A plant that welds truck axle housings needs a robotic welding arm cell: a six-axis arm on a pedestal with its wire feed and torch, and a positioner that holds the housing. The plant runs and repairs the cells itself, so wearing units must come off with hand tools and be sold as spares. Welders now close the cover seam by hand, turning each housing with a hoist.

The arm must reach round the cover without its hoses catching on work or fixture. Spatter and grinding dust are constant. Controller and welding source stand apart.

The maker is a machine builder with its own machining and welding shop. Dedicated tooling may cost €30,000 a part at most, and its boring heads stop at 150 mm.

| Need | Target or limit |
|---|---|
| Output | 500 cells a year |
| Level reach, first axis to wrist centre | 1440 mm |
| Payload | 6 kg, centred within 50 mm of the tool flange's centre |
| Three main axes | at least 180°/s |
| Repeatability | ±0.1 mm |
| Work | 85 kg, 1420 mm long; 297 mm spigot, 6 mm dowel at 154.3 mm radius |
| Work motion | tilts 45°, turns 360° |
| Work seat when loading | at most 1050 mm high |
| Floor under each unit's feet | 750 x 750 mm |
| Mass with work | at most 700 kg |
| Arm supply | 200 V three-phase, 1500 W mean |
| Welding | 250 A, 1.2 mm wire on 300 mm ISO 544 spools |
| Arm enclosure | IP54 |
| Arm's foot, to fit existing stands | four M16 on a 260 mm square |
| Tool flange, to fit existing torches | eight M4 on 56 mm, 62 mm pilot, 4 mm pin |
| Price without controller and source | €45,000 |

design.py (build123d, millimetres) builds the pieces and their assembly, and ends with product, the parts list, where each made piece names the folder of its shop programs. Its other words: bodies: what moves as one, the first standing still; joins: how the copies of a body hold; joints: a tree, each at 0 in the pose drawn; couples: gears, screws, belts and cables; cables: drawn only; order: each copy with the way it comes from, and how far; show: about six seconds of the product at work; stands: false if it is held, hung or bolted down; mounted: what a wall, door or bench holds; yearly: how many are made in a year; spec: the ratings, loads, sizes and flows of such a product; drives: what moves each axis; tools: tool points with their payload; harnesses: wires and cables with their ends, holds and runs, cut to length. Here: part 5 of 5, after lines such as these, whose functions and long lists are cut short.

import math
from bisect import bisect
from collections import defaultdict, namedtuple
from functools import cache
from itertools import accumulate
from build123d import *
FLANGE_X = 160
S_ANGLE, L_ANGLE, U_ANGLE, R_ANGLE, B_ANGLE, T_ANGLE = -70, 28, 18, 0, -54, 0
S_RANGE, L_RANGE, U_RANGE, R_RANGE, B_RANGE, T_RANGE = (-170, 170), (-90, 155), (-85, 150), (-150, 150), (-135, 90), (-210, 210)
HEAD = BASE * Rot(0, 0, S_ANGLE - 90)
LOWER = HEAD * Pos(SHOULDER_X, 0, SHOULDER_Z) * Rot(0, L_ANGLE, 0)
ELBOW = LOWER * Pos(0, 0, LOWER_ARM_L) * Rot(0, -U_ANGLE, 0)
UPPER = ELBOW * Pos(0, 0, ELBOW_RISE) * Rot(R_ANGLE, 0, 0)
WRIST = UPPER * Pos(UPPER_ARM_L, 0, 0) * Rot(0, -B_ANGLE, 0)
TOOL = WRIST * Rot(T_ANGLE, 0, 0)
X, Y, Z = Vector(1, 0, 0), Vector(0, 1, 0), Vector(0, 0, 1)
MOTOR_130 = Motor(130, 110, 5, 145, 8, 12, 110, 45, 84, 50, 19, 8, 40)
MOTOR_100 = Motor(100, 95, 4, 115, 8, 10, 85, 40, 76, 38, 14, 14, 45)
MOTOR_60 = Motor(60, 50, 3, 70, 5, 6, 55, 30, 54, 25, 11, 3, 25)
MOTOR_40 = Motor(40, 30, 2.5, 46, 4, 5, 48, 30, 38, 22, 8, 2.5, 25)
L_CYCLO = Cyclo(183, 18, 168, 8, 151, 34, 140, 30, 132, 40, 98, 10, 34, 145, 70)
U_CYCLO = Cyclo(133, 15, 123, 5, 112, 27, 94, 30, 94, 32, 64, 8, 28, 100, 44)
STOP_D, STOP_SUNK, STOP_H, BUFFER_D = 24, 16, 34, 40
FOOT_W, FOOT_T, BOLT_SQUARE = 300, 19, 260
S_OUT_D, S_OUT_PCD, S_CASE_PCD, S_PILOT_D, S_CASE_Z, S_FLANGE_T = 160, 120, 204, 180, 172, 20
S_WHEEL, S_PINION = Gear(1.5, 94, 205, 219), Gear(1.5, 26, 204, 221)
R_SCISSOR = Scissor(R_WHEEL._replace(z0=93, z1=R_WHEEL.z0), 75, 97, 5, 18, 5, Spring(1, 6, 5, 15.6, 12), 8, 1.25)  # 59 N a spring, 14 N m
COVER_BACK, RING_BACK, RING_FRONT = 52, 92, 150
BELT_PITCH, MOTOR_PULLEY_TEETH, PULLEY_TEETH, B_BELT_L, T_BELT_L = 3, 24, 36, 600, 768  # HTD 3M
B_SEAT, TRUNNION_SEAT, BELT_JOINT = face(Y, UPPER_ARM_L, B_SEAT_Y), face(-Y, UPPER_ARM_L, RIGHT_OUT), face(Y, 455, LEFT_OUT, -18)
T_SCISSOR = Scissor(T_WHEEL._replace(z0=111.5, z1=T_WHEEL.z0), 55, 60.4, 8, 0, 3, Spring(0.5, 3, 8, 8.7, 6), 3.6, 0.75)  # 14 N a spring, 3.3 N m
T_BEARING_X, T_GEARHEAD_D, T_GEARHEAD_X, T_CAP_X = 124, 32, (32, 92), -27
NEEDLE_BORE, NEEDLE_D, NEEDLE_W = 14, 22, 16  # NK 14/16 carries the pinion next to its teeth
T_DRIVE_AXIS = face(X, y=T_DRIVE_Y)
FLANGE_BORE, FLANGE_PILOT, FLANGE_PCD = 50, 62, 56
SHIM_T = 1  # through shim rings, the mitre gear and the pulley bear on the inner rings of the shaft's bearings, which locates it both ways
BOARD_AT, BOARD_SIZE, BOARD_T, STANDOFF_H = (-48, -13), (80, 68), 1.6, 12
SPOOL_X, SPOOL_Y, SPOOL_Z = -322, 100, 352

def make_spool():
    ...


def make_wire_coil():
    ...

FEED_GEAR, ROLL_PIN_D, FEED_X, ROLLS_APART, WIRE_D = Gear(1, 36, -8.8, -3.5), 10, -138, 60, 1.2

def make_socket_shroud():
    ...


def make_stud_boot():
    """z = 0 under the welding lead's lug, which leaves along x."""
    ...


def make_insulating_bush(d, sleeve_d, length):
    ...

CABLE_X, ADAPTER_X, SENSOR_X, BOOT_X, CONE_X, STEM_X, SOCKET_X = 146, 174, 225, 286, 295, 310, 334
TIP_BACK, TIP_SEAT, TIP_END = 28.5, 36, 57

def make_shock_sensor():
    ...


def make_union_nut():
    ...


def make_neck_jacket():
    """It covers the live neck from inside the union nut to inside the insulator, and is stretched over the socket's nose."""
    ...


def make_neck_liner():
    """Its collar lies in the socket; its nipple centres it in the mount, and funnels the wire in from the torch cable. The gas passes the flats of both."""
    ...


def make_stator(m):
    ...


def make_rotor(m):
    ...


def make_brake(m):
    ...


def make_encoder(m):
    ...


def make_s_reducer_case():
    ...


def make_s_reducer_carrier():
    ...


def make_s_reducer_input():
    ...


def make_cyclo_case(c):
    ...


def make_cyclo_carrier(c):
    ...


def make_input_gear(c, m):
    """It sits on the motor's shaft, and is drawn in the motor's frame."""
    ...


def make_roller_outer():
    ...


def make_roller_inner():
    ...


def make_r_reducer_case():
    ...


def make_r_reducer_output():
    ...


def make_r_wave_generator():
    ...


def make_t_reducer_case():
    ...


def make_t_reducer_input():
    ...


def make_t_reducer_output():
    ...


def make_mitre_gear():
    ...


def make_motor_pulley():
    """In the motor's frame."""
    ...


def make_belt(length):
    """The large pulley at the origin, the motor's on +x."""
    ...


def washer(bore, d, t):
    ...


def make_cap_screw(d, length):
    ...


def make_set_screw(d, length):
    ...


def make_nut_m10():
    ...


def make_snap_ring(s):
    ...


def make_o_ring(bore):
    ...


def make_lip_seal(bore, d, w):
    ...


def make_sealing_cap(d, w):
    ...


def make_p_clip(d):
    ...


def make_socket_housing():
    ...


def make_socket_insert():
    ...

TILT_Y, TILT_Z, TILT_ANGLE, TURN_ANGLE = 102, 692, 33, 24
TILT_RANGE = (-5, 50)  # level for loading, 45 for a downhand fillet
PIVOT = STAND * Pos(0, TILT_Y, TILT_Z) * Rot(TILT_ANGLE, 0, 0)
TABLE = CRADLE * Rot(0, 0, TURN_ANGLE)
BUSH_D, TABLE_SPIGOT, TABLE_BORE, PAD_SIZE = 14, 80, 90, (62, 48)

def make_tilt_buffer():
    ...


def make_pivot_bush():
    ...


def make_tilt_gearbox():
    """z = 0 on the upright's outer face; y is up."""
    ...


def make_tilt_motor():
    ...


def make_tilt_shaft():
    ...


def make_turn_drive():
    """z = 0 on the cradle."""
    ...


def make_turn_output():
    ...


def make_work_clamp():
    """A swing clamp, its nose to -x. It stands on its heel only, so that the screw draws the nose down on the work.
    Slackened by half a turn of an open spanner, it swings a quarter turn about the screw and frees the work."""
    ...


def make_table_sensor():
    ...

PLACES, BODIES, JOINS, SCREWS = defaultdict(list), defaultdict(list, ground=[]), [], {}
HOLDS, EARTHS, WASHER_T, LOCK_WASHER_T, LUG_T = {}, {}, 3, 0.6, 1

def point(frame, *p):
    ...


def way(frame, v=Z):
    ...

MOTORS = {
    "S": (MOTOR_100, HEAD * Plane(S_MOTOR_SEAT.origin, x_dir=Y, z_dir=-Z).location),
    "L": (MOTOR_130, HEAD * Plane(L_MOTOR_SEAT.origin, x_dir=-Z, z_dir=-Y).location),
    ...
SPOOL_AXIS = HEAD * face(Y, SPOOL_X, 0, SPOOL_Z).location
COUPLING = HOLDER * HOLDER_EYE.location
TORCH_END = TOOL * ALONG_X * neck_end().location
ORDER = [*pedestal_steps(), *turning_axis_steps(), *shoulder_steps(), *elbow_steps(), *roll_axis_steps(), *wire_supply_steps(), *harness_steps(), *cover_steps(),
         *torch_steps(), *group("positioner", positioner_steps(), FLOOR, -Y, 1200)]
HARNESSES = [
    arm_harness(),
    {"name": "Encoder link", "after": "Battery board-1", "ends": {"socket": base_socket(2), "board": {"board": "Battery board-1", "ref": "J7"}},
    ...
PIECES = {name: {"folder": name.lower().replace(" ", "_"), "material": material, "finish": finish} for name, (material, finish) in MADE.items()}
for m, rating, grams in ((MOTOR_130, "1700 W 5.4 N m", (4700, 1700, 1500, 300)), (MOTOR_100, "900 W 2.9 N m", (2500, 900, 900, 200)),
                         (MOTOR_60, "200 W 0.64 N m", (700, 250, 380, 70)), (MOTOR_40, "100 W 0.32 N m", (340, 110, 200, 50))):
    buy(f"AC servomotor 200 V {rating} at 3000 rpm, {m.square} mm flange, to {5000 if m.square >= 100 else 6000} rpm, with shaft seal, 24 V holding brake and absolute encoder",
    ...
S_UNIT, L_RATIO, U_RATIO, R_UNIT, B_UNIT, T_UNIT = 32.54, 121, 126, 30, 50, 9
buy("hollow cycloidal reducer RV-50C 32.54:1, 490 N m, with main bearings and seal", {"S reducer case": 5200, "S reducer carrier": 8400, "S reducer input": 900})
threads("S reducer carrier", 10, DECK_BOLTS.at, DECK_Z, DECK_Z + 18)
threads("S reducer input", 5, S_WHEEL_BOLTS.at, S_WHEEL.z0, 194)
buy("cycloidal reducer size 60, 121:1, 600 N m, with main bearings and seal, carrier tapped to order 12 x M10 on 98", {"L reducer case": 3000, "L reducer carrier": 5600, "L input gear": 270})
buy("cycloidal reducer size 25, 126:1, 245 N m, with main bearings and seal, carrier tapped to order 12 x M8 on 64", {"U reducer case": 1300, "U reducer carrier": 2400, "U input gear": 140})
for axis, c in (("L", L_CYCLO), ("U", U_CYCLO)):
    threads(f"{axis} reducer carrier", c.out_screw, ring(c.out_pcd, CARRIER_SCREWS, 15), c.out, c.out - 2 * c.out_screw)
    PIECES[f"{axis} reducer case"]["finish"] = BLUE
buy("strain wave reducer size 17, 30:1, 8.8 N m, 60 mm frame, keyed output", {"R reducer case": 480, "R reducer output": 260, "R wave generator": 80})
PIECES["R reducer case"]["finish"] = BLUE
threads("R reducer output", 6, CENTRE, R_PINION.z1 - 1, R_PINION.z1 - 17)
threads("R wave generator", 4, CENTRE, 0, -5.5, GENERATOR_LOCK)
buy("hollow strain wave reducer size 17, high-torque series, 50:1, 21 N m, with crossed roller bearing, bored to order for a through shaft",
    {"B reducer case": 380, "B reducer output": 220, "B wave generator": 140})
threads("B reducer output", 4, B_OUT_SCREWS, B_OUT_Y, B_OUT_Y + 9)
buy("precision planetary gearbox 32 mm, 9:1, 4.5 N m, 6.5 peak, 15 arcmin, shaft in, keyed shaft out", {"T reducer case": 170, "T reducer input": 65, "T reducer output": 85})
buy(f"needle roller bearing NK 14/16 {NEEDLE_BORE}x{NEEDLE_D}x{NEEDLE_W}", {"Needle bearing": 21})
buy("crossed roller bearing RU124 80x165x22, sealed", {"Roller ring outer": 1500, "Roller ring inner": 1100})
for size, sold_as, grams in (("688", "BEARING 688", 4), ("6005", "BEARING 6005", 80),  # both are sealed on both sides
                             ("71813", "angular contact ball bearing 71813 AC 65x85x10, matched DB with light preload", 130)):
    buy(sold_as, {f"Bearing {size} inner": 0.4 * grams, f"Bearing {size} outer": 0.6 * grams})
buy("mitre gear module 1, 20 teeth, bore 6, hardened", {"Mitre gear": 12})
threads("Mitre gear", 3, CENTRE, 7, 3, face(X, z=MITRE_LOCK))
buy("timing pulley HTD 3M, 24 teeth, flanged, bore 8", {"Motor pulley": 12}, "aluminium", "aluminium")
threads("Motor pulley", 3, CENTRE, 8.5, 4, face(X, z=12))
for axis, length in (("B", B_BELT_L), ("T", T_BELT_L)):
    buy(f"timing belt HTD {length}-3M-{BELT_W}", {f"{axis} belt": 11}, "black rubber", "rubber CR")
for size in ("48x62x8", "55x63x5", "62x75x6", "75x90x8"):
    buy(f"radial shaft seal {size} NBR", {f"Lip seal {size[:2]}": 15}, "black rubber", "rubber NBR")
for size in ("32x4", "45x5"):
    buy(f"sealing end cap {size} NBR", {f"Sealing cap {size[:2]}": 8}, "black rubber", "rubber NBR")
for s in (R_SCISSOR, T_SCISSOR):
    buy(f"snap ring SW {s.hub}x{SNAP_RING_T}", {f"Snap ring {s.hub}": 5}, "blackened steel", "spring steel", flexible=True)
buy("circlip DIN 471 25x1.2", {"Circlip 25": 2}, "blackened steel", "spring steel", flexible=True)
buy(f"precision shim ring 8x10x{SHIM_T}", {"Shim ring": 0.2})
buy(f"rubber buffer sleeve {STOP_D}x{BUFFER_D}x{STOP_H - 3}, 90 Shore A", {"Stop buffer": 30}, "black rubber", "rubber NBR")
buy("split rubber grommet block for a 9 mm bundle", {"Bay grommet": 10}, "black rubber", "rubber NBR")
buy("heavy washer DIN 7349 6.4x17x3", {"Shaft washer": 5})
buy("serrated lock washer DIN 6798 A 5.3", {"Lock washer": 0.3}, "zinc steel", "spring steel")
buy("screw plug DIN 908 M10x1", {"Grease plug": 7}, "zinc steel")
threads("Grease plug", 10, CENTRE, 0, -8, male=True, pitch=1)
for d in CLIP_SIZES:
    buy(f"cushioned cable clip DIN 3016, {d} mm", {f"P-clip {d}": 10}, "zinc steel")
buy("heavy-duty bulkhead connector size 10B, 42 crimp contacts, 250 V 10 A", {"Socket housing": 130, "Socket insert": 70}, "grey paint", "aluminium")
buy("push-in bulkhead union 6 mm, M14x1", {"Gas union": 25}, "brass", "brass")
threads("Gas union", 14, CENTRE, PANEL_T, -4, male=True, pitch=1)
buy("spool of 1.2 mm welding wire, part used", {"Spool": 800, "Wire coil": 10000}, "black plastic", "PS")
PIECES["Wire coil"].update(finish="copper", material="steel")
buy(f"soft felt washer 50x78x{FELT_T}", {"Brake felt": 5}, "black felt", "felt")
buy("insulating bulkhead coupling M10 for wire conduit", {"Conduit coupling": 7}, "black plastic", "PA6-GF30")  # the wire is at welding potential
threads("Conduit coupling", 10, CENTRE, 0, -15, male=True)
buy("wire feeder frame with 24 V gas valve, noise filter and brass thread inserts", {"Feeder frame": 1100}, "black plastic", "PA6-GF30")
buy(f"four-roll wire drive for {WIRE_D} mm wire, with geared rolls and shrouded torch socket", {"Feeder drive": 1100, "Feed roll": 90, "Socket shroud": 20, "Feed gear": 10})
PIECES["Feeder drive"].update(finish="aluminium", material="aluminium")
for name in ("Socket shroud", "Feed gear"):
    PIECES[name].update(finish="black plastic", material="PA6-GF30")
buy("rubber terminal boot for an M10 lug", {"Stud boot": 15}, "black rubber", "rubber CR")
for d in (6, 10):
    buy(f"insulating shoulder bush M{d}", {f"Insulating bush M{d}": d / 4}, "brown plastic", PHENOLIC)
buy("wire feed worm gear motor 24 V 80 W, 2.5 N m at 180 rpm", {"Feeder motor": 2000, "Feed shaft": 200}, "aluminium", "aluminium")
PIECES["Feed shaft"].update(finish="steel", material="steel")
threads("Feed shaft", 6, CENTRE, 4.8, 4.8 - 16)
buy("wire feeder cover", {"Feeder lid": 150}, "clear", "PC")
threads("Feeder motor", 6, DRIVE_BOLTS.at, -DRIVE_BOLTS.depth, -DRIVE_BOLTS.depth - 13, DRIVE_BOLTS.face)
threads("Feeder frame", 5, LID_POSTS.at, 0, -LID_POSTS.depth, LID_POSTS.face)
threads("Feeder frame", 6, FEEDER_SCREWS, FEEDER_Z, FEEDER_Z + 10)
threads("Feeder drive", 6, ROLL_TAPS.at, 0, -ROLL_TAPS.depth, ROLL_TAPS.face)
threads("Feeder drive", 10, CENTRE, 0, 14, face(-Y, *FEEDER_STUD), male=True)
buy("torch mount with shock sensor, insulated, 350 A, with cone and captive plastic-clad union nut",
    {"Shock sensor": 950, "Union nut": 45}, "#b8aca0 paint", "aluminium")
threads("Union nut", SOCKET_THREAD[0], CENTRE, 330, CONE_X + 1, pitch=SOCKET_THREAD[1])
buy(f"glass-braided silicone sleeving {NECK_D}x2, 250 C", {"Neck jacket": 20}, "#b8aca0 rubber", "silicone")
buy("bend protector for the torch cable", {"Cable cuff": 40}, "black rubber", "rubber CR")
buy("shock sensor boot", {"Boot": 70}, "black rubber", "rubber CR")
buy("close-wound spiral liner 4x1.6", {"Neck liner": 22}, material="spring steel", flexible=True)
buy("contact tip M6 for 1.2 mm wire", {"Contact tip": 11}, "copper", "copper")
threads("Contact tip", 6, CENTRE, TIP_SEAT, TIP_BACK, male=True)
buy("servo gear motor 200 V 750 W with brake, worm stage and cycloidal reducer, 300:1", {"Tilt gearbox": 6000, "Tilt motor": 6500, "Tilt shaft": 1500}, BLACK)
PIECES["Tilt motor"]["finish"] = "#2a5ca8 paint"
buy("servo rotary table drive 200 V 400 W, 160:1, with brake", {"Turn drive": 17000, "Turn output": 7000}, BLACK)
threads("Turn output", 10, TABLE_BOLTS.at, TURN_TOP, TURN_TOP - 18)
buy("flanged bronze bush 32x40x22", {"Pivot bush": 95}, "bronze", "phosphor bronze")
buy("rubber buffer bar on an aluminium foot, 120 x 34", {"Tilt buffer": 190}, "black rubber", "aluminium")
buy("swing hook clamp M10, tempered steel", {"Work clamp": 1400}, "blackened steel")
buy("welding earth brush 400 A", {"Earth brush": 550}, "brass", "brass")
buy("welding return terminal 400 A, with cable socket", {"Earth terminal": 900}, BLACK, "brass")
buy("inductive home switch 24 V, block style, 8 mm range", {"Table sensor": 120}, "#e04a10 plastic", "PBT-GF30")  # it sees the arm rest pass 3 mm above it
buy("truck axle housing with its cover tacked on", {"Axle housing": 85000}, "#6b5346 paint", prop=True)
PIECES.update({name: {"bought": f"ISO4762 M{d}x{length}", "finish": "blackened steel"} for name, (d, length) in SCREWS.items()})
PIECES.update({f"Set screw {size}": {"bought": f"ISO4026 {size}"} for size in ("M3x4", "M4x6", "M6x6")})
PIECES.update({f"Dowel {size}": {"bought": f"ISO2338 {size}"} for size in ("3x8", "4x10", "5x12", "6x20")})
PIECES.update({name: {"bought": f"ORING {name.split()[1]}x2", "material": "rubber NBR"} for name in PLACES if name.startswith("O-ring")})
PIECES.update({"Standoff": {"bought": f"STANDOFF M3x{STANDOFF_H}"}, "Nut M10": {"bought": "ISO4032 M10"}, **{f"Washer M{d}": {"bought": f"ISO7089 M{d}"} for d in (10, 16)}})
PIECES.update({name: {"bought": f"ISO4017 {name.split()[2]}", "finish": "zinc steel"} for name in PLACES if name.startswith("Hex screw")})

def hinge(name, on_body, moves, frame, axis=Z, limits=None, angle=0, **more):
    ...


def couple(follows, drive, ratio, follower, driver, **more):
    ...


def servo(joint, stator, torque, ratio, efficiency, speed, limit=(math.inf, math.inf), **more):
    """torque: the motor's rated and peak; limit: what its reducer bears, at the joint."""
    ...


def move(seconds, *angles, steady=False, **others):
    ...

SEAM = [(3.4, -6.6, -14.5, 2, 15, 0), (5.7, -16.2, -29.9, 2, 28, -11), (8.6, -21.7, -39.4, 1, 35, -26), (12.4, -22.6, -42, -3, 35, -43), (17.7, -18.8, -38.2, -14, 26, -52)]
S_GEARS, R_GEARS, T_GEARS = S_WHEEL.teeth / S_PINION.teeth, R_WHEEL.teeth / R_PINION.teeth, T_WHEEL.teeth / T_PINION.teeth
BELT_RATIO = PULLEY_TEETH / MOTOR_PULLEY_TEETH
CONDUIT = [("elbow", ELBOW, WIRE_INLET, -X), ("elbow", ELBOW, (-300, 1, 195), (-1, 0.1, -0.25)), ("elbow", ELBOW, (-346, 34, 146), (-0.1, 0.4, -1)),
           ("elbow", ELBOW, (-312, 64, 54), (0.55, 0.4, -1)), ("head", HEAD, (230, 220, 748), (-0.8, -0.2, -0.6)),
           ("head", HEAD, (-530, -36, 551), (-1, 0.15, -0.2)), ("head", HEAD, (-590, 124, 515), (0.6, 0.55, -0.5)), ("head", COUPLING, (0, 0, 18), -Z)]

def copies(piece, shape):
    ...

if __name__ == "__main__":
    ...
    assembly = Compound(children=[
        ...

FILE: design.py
        *copies("Insulating bush M10", make_insulating_bush(10, BUSH_D, 11)),  # Insulating bush M10
        *copies("L input gear", make_input_gear(L_CYCLO, MOTOR_130)),  # L input gear
        *copies("L reducer carrier", make_cyclo_carrier(L_CYCLO)),  # L reducer carrier
        *copies("L reducer case", make_cyclo_case(L_CYCLO)),  # L reducer case
        *copies("Lip seal 48", make_lip_seal(48, 62, 8)),  # Lip seal 48
        *copies("Lip seal 55", make_lip_seal(55, 63, 5)),  # Lip seal 55
        *copies("Lip seal 62", make_lip_seal(62, 75, 6)),  # Lip seal 62
        *copies("Lip seal 75", make_lip_seal(75, 90, 8)),  # Lip seal 75
        *copies("Lock washer", washer(5.3, 10, LOCK_WASHER_T)),  # Lock washer
        *copies("Mitre gear", make_mitre_gear()),  # Mitre gear
        *copies("Motor 40 brake", make_brake(MOTOR_40)),  # Motor 40 brake
        *copies("Motor 40 encoder", make_encoder(MOTOR_40)),  # Motor 40 encoder
        *copies("Motor 40 rotor", make_rotor(MOTOR_40)),  # Motor 40 rotor
        *copies("Motor 40 stator", make_stator(MOTOR_40)),  # Motor 40 stator
        *copies("Motor 60 brake", make_brake(MOTOR_60)),  # Motor 60 brake
        *copies("Motor 60 encoder", make_encoder(MOTOR_60)),  # Motor 60 encoder
        *copies("Motor 60 rotor", make_rotor(MOTOR_60)),  # Motor 60 rotor
        *copies("Motor 60 stator", make_stator(MOTOR_60)),  # Motor 60 stator
        *copies("Motor 100 brake", make_brake(MOTOR_100)),  # Motor 100 brake
        *copies("Motor 100 encoder", make_encoder(MOTOR_100)),  # Motor 100 encoder
        *copies("Motor 100 rotor", make_rotor(MOTOR_100)),  # Motor 100 rotor
        *copies("Motor 100 stator", make_stator(MOTOR_100)),  # Motor 100 stator
        *copies("Motor 130 brake", make_brake(MOTOR_130)),  # Motor 130 brake
        *copies("Motor 130 encoder", make_encoder(MOTOR_130)),  # Motor 130 encoder
        *copies("Motor 130 rotor", make_rotor(MOTOR_130)),  # Motor 130 rotor
        *copies("Motor 130 stator", make_stator(MOTOR_130)),  # Motor 130 stator
        *copies("Motor pulley", make_motor_pulley()),  # Motor pulley
        *copies("Neck jacket", make_neck_jacket()),  # Neck jacket
        *copies("Neck liner", make_neck_liner()),  # Neck liner
        *copies("Needle bearing", washer(NEEDLE_BORE, NEEDLE_D, NEEDLE_W)),  # Needle bearing
        *copies("Nut M10", make_nut_m10()),  # Nut M10
        *copies("O-ring 44", make_o_ring(44)),  # O-ring 44
        *copies("O-ring 70", make_o_ring(70)),  # O-ring 70
        *copies("O-ring 90", make_o_ring(90)),  # O-ring 90
        *copies("O-ring 100", make_o_ring(100)),  # O-ring 100
        *copies("O-ring 145", make_o_ring(145)),  # O-ring 145
        *copies("O-ring 185", make_o_ring(185)),  # O-ring 185
        *copies("P-clip 9", make_p_clip(9)),  # P-clip 9
        *copies("P-clip 13", make_p_clip(13)),  # P-clip 13
        *copies("P-clip 16", make_p_clip(16)),  # P-clip 16
        *copies("P-clip 18", make_p_clip(18)),  # P-clip 18
        *copies("Pivot bush", make_pivot_bush()),  # Pivot bush
        *copies("R reducer case", make_r_reducer_case()),  # R reducer case
        *copies("R reducer output", make_r_reducer_output()),  # R reducer output
        *copies("R wave generator", make_r_wave_generator()),  # R wave generator
        *copies("Roller ring inner", make_roller_inner()),  # Roller ring inner
        *copies("Roller ring outer", make_roller_outer()),  # Roller ring outer
        *copies("S reducer carrier", make_s_reducer_carrier()),  # S reducer carrier
        *copies("S reducer case", make_s_reducer_case()),  # S reducer case
        *copies("S reducer input", make_s_reducer_input()),  # S reducer input
        *copies("Screw M3x8", make_cap_screw(3, 8)),  # Screw M3x8
        *copies("Screw M3x14", make_cap_screw(3, 14)),  # Screw M3x14
        *copies("Screw M4x8", make_cap_screw(4, 8)),  # Screw M4x8
        *copies("Screw M4x10", make_cap_screw(4, 10)),  # Screw M4x10
        *copies("Screw M4x12", make_cap_screw(4, 12)),  # Screw M4x12
        *copies("Screw M4x20", make_cap_screw(4, 20)),  # Screw M4x20
        *copies("Screw M5x8", make_cap_screw(5, 8)),  # Screw M5x8
        *copies("Screw M5x12", make_cap_screw(5, 12)),  # Screw M5x12
        *copies("Screw M5x14", make_cap_screw(5, 14)),  # Screw M5x14
        *copies("Screw M5x22", make_cap_screw(5, 22)),  # Screw M5x22
        *copies("Screw M5x25", make_cap_screw(5, 25)),  # Screw M5x25
        *copies("Screw M5x30", make_cap_screw(5, 30)),  # Screw M5x30
        *copies("Screw M5x55", make_cap_screw(5, 55)),  # Screw M5x55
        *copies("Screw M6x16", make_cap_screw(6, 16)),  # Screw M6x16
        *copies("Screw M6x25", make_cap_screw(6, 25)),  # Screw M6x25
        *copies("Screw M8x20", make_cap_screw(8, 20)),  # Screw M8x20
        *copies("Screw M8x22", make_cap_screw(8, 22)),  # Screw M8x22
        *copies("Screw M8x25", make_cap_screw(8, 25)),  # Screw M8x25
        *copies("Screw M8x35", make_cap_screw(8, 35)),  # Screw M8x35
        *copies("Screw M8x40", make_cap_screw(8, 40)),  # Screw M8x40
        *copies("Screw M10x25", make_cap_screw(10, 25)),  # Screw M10x25
        *copies("Screw M10x30", make_cap_screw(10, 30)),  # Screw M10x30
        *copies("Screw M10x35", make_cap_screw(10, 35)),  # Screw M10x35
        *copies("Screw M10x40", make_cap_screw(10, 40)),  # Screw M10x40
        *copies("Screw M10x45", make_cap_screw(10, 45)),  # Screw M10x45
        *copies("Screw M16x35", make_cap_screw(16, 35)),  # Screw M16x35
        *copies("Screw M16x40", make_cap_screw(16, 40)),  # Screw M16x40
        *copies("Sealing cap 32", make_sealing_cap(32, 4)),  # Sealing cap 32
        *copies("Sealing cap 45", make_sealing_cap(45, 5)),  # Sealing cap 45
        *copies("Set screw M3x4", make_set_screw(3, 4)),  # Set screw M3x4
        *copies("Set screw M4x6", make_set_screw(4, 6)),  # Set screw M4x6
        *copies("Set screw M6x6", make_set_screw(6, 6)),  # Set screw M6x6
        *copies("Shaft washer", washer(6.4, 17, WASHER_T)),  # Shaft washer
        *copies("Shim ring", washer(8.1, 10, SHIM_T)),  # Shim ring
        *copies("Shock sensor", make_shock_sensor()),  # Shock sensor
        *copies("Snap ring 55", make_snap_ring(T_SCISSOR)),  # Snap ring 55
        *copies("Snap ring 75", make_snap_ring(R_SCISSOR)),  # Snap ring 75
        *copies("Socket housing", make_socket_housing()),  # Socket housing
        *copies("Socket insert", make_socket_insert()),  # Socket insert
        *copies("Socket shroud", make_socket_shroud()),  # Socket shroud
        *copies("Spool", make_spool()),  # Spool
        *copies("Standoff", washer(3, 4.2, STANDOFF_H)),  # Standoff
        *copies("Stop buffer", washer(STOP_D, BUFFER_D, STOP_H - 3)),  # Stop buffer
        *copies("Stud boot", make_stud_boot()),  # Stud boot
        *copies("T belt", make_belt(T_BELT_L)),  # T belt
        *copies("T reducer case", make_t_reducer_case()),  # T reducer case
        *copies("T reducer input", make_t_reducer_input()),  # T reducer input
        *copies("T reducer output", make_t_reducer_output()),  # T reducer output
        *copies("Table sensor", make_table_sensor()),  # Table sensor
        *copies("Tilt buffer", make_tilt_buffer()),  # Tilt buffer
        *copies("Tilt gearbox", make_tilt_gearbox()),  # Tilt gearbox
        *copies("Tilt motor", make_tilt_motor()),  # Tilt motor
        *copies("Tilt shaft", make_tilt_shaft()),  # Tilt shaft
        *copies("Turn drive", make_turn_drive()),  # Turn drive
        *copies("Turn output", make_turn_output()),  # Turn output
        *copies("U input gear", make_input_gear(U_CYCLO, MOTOR_100)),  # U input gear
        *copies("U reducer carrier", make_cyclo_carrier(U_CYCLO)),  # U reducer carrier
        *copies("U reducer case", make_cyclo_case(U_CYCLO)),  # U reducer case
        *copies("Union nut", make_union_nut()),  # Union nut
        *copies("Washer M10", washer(10.5, 20, 2)),  # Washer M10
        *copies("Washer M16", washer(17, 30, WASHER_T)),  # Washer M16
        *copies("Wire coil", make_wire_coil()),  # Wire coil
        *copies("Work clamp", make_work_clamp()),  # Work clamp
    ])

product = {
    "name": "Six-axis arc welding robot, 1440 mm reach, with pedestal and positioner",
    "yearly": 500,  # arms dressed and set up as such stations
    "pieces": PIECES,
    "bodies": dict(BODIES),
    "joins": JOINS,

    "joints": [  # the controller keeps the ranges; the buffers of S, L, U and the tilt stand just beyond them
        hinge("S", "ground", "head", HEAD * Pos(0, 0, S_CASE_Z), Z, S_RANGE, S_ANGLE),
        hinge("L", "head", "lower arm", LOWER, Y, L_RANGE, L_ANGLE),
        hinge("U", "lower arm", "elbow", ELBOW, -Y, U_RANGE, U_ANGLE),
        hinge("R", "elbow", "upper arm", UPPER * Pos(RING_FRONT, 0, 0), X, R_RANGE, R_ANGLE),
        hinge("B", "upper arm", "wrist", WRIST, -Y, B_RANGE, B_ANGLE),
        hinge("T", "wrist", "tool", TOOL * Pos(FLANGE_X, 0, 0), X, T_RANGE, T_ANGLE),
        hinge("S wheel", "head", "S wheel", HEAD * Pos(0, 0, S_WHEEL.z0)),
        hinge("S rotor", "head", "S rotor", MOTORS["S"][1], -Z),
        hinge("L rotor", "head", "L rotor", MOTORS["L"][1], -Z),
        hinge("U rotor", "elbow", "U rotor", MOTORS["U"][1]),
        hinge("R pinion", "elbow", "R pinion", MOTORS["R"][1]),
        hinge("R rotor", "elbow", "R rotor", MOTORS["R"][1]),
        hinge("B input", "upper arm", "B input", UPPER * B_SEAT.location),
        hinge("B rotor", "upper arm", "B rotor", MOTORS["B"][1]),
        hinge("T pinion", "wrist", "T pinion", WRIST * T_DRIVE_AXIS.offset(T_GEARHEAD_X[1]).location),
        hinge("T mitre", "wrist", "T mitre", WRIST * T_DRIVE_AXIS.offset(T_GEARHEAD_X[0]).location),
        hinge("T shaft", "wrist", "T shaft", UPPER * B_SEAT.location),
        hinge("T rotor", "upper arm", "T rotor", MOTORS["T"][1]),
        hinge("feed", "elbow", "feed", PLACES["Feed shaft"][0]),
        *(hinge(f"roll {k}", "elbow", f"roll {k}", place) for k, place in enumerate(PLACES["Feed roll"], 1)),
        hinge("spool", "head", "spool", SPOOL_AXIS * Pos(0, 0, SPOOL_Y), holds_by=["Brake felt-1", "Spool-1"]),
        hinge("tilt", "ground", "cradle", PIVOT, X, TILT_RANGE, TILT_ANGLE),
        hinge("turn", "cradle", "table", TABLE, Z, (-200, 200), TURN_ANGLE)],
    "couples": [
        couple("S wheel", "S", -S_UNIT, "S reducer input-1", "S reducer carrier-1", unit=True),
        couple("S rotor", "S wheel", -S_GEARS, "S pinion-1", "S wheel-1"),
        couple("L rotor", "L", L_RATIO, "L input gear-1", "L reducer carrier-1", unit=True),
        couple("U rotor", "U", -U_RATIO, "U input gear-1", "U reducer carrier-1", unit=True),
        couple("R pinion", "R", -R_GEARS, "R pinion-1", "R wheel-1"),
        couple("R rotor", "R pinion", -R_UNIT, "R wave generator-1", "R reducer output-1", unit=True),
        couple("B input", "B", B_UNIT, "B wave generator-1", "B reducer output-1", unit=True),
        {"follows": "B rotor", "drive": "B input", "between": ["Motor pulley-1", "B pulley-1"], "belt": "B belt-1"},
        *(couple(f"roll {k}", "feed", -1, f"Feed roll-{k}", "Feed gear-1") for k in (1, 2)),
        *(couple(f"roll {5 - k}", f"roll {k}", -1, f"Feed roll-{5 - k}", f"Feed roll-{k}") for k in (1, 2)),
        couple("T pinion", "T", -T_GEARS, "T pinion-1", "Tool flange-1"),
        couple("T mitre", "T pinion", T_UNIT, "T reducer input-1", "T reducer output-1", unit=True),
        couple("T shaft", "T mitre", -1, "Mitre gear-2", "Mitre gear-1"),
        {"follows": "T rotor", "drive": "T shaft", "between": ["Motor pulley-2", "T pulley-1"], "belt": "T belt-1"}],  # it also turns with B, which the controller makes up for
    "drives": [
        servo("S", "Motor 100 stator-1", (2.9, 8.9), S_UNIT * S_GEARS, 0.8, 230),
        servo("L", "Motor 130 stator-1", (5.4, 14.2), L_RATIO, 0.85, 200),
        servo("U", "Motor 100 stator-2", (2.9, 8.9), U_RATIO, 0.85, 230, (245, 612)),
        servo("R", "Motor 60 stator-1", (0.64, 2.2), R_UNIT * R_GEARS, 0.7, 430, (23, 42)),
        servo("B", "Motor 40 stator-1", (0.32, 1.1), B_UNIT * BELT_RATIO, 0.7, 430, (21, 44)),
        servo("T", "Motor 40 stator-2", (0.32, 1.1), T_UNIT * T_GEARS * BELT_RATIO, 0.8, 630, (10, 20), **{"with": "B"}),
        {"joint": "feed", "by": ["Feeder motor-1", "Feed shaft-1"], "rated": 2.5, "peak": 5, "speed": 1080},  # 20 m of wire a minute
        {"joint": "tilt", "by": ["Tilt gearbox-1", "Tilt shaft-1"], "rated": 400, "peak": 800, "speed": 60, "brake": True},
        {"joint": "turn", "by": ["Turn drive-1", "Turn output-1"], "rated": 160, "peak": 480, "speed": 110, "brake": True}],
    "tools": [{"on": "Tool flange-1", "at": point(TOOL, FLANGE_X, 0, 0), "payload_kg": 6}],
    "harnesses": HARNESSES,
    # The wire conduit is a Bowden liner from its coupling to the feeder; the bare wire runs from the coil into the coupling.
    "cables": [{"d": 9, "finish": "black rubber", "through": [[name, point(frame, *p), way(frame, v)] for name, frame, p, v in CONDUIT]},
               {"d": WIRE_D, "finish": "copper", "through": [["head", point(COUPLING, 0, 0, z), way(COUPLING)] for z in (-95, -12)]}],
    "order": ORDER,
    "show": [
        move(0.5, 1.7, 7.3, 7.9, 3, -2, 4),
        *(move(0.5, *angles, steady=True, feed=-216 * k, spool=34 * k) for k, angles in enumerate(SEAM, 1)),
        move(0.5, 26, -16, -5, -20, 20, -50),
        move(1.3, 172, -24, 0, 80, 60, 160, tilt=-33, turn=-45),
        move(1.3, 10, -12, 6, 0, 0, 0, tilt=0, turn=0),
        move(0.4, 0, 0, 0, 0, 0, 0)],
    "stands": False,
    "mounted": ["Floor plate-1", "Bed beam-1", "Bed beam-2"],  # each on M12 floor anchors
    "spec": {"grams": 629000, "volts": 200, "watts": 1500, "mates": [["Base-1", f"holes {BOLT_SQUARE}"], ["Tool flange-1", f"PCD {FLANGE_PCD}"]],
             "flows": [{"of": "argon and CO2", "bar": 0.5, "in": point(TOOL, CABLE_X + 3, 2.75, 0), "out": point(TORCH_END, 6, 0, TIP_END - 4)}]},
}
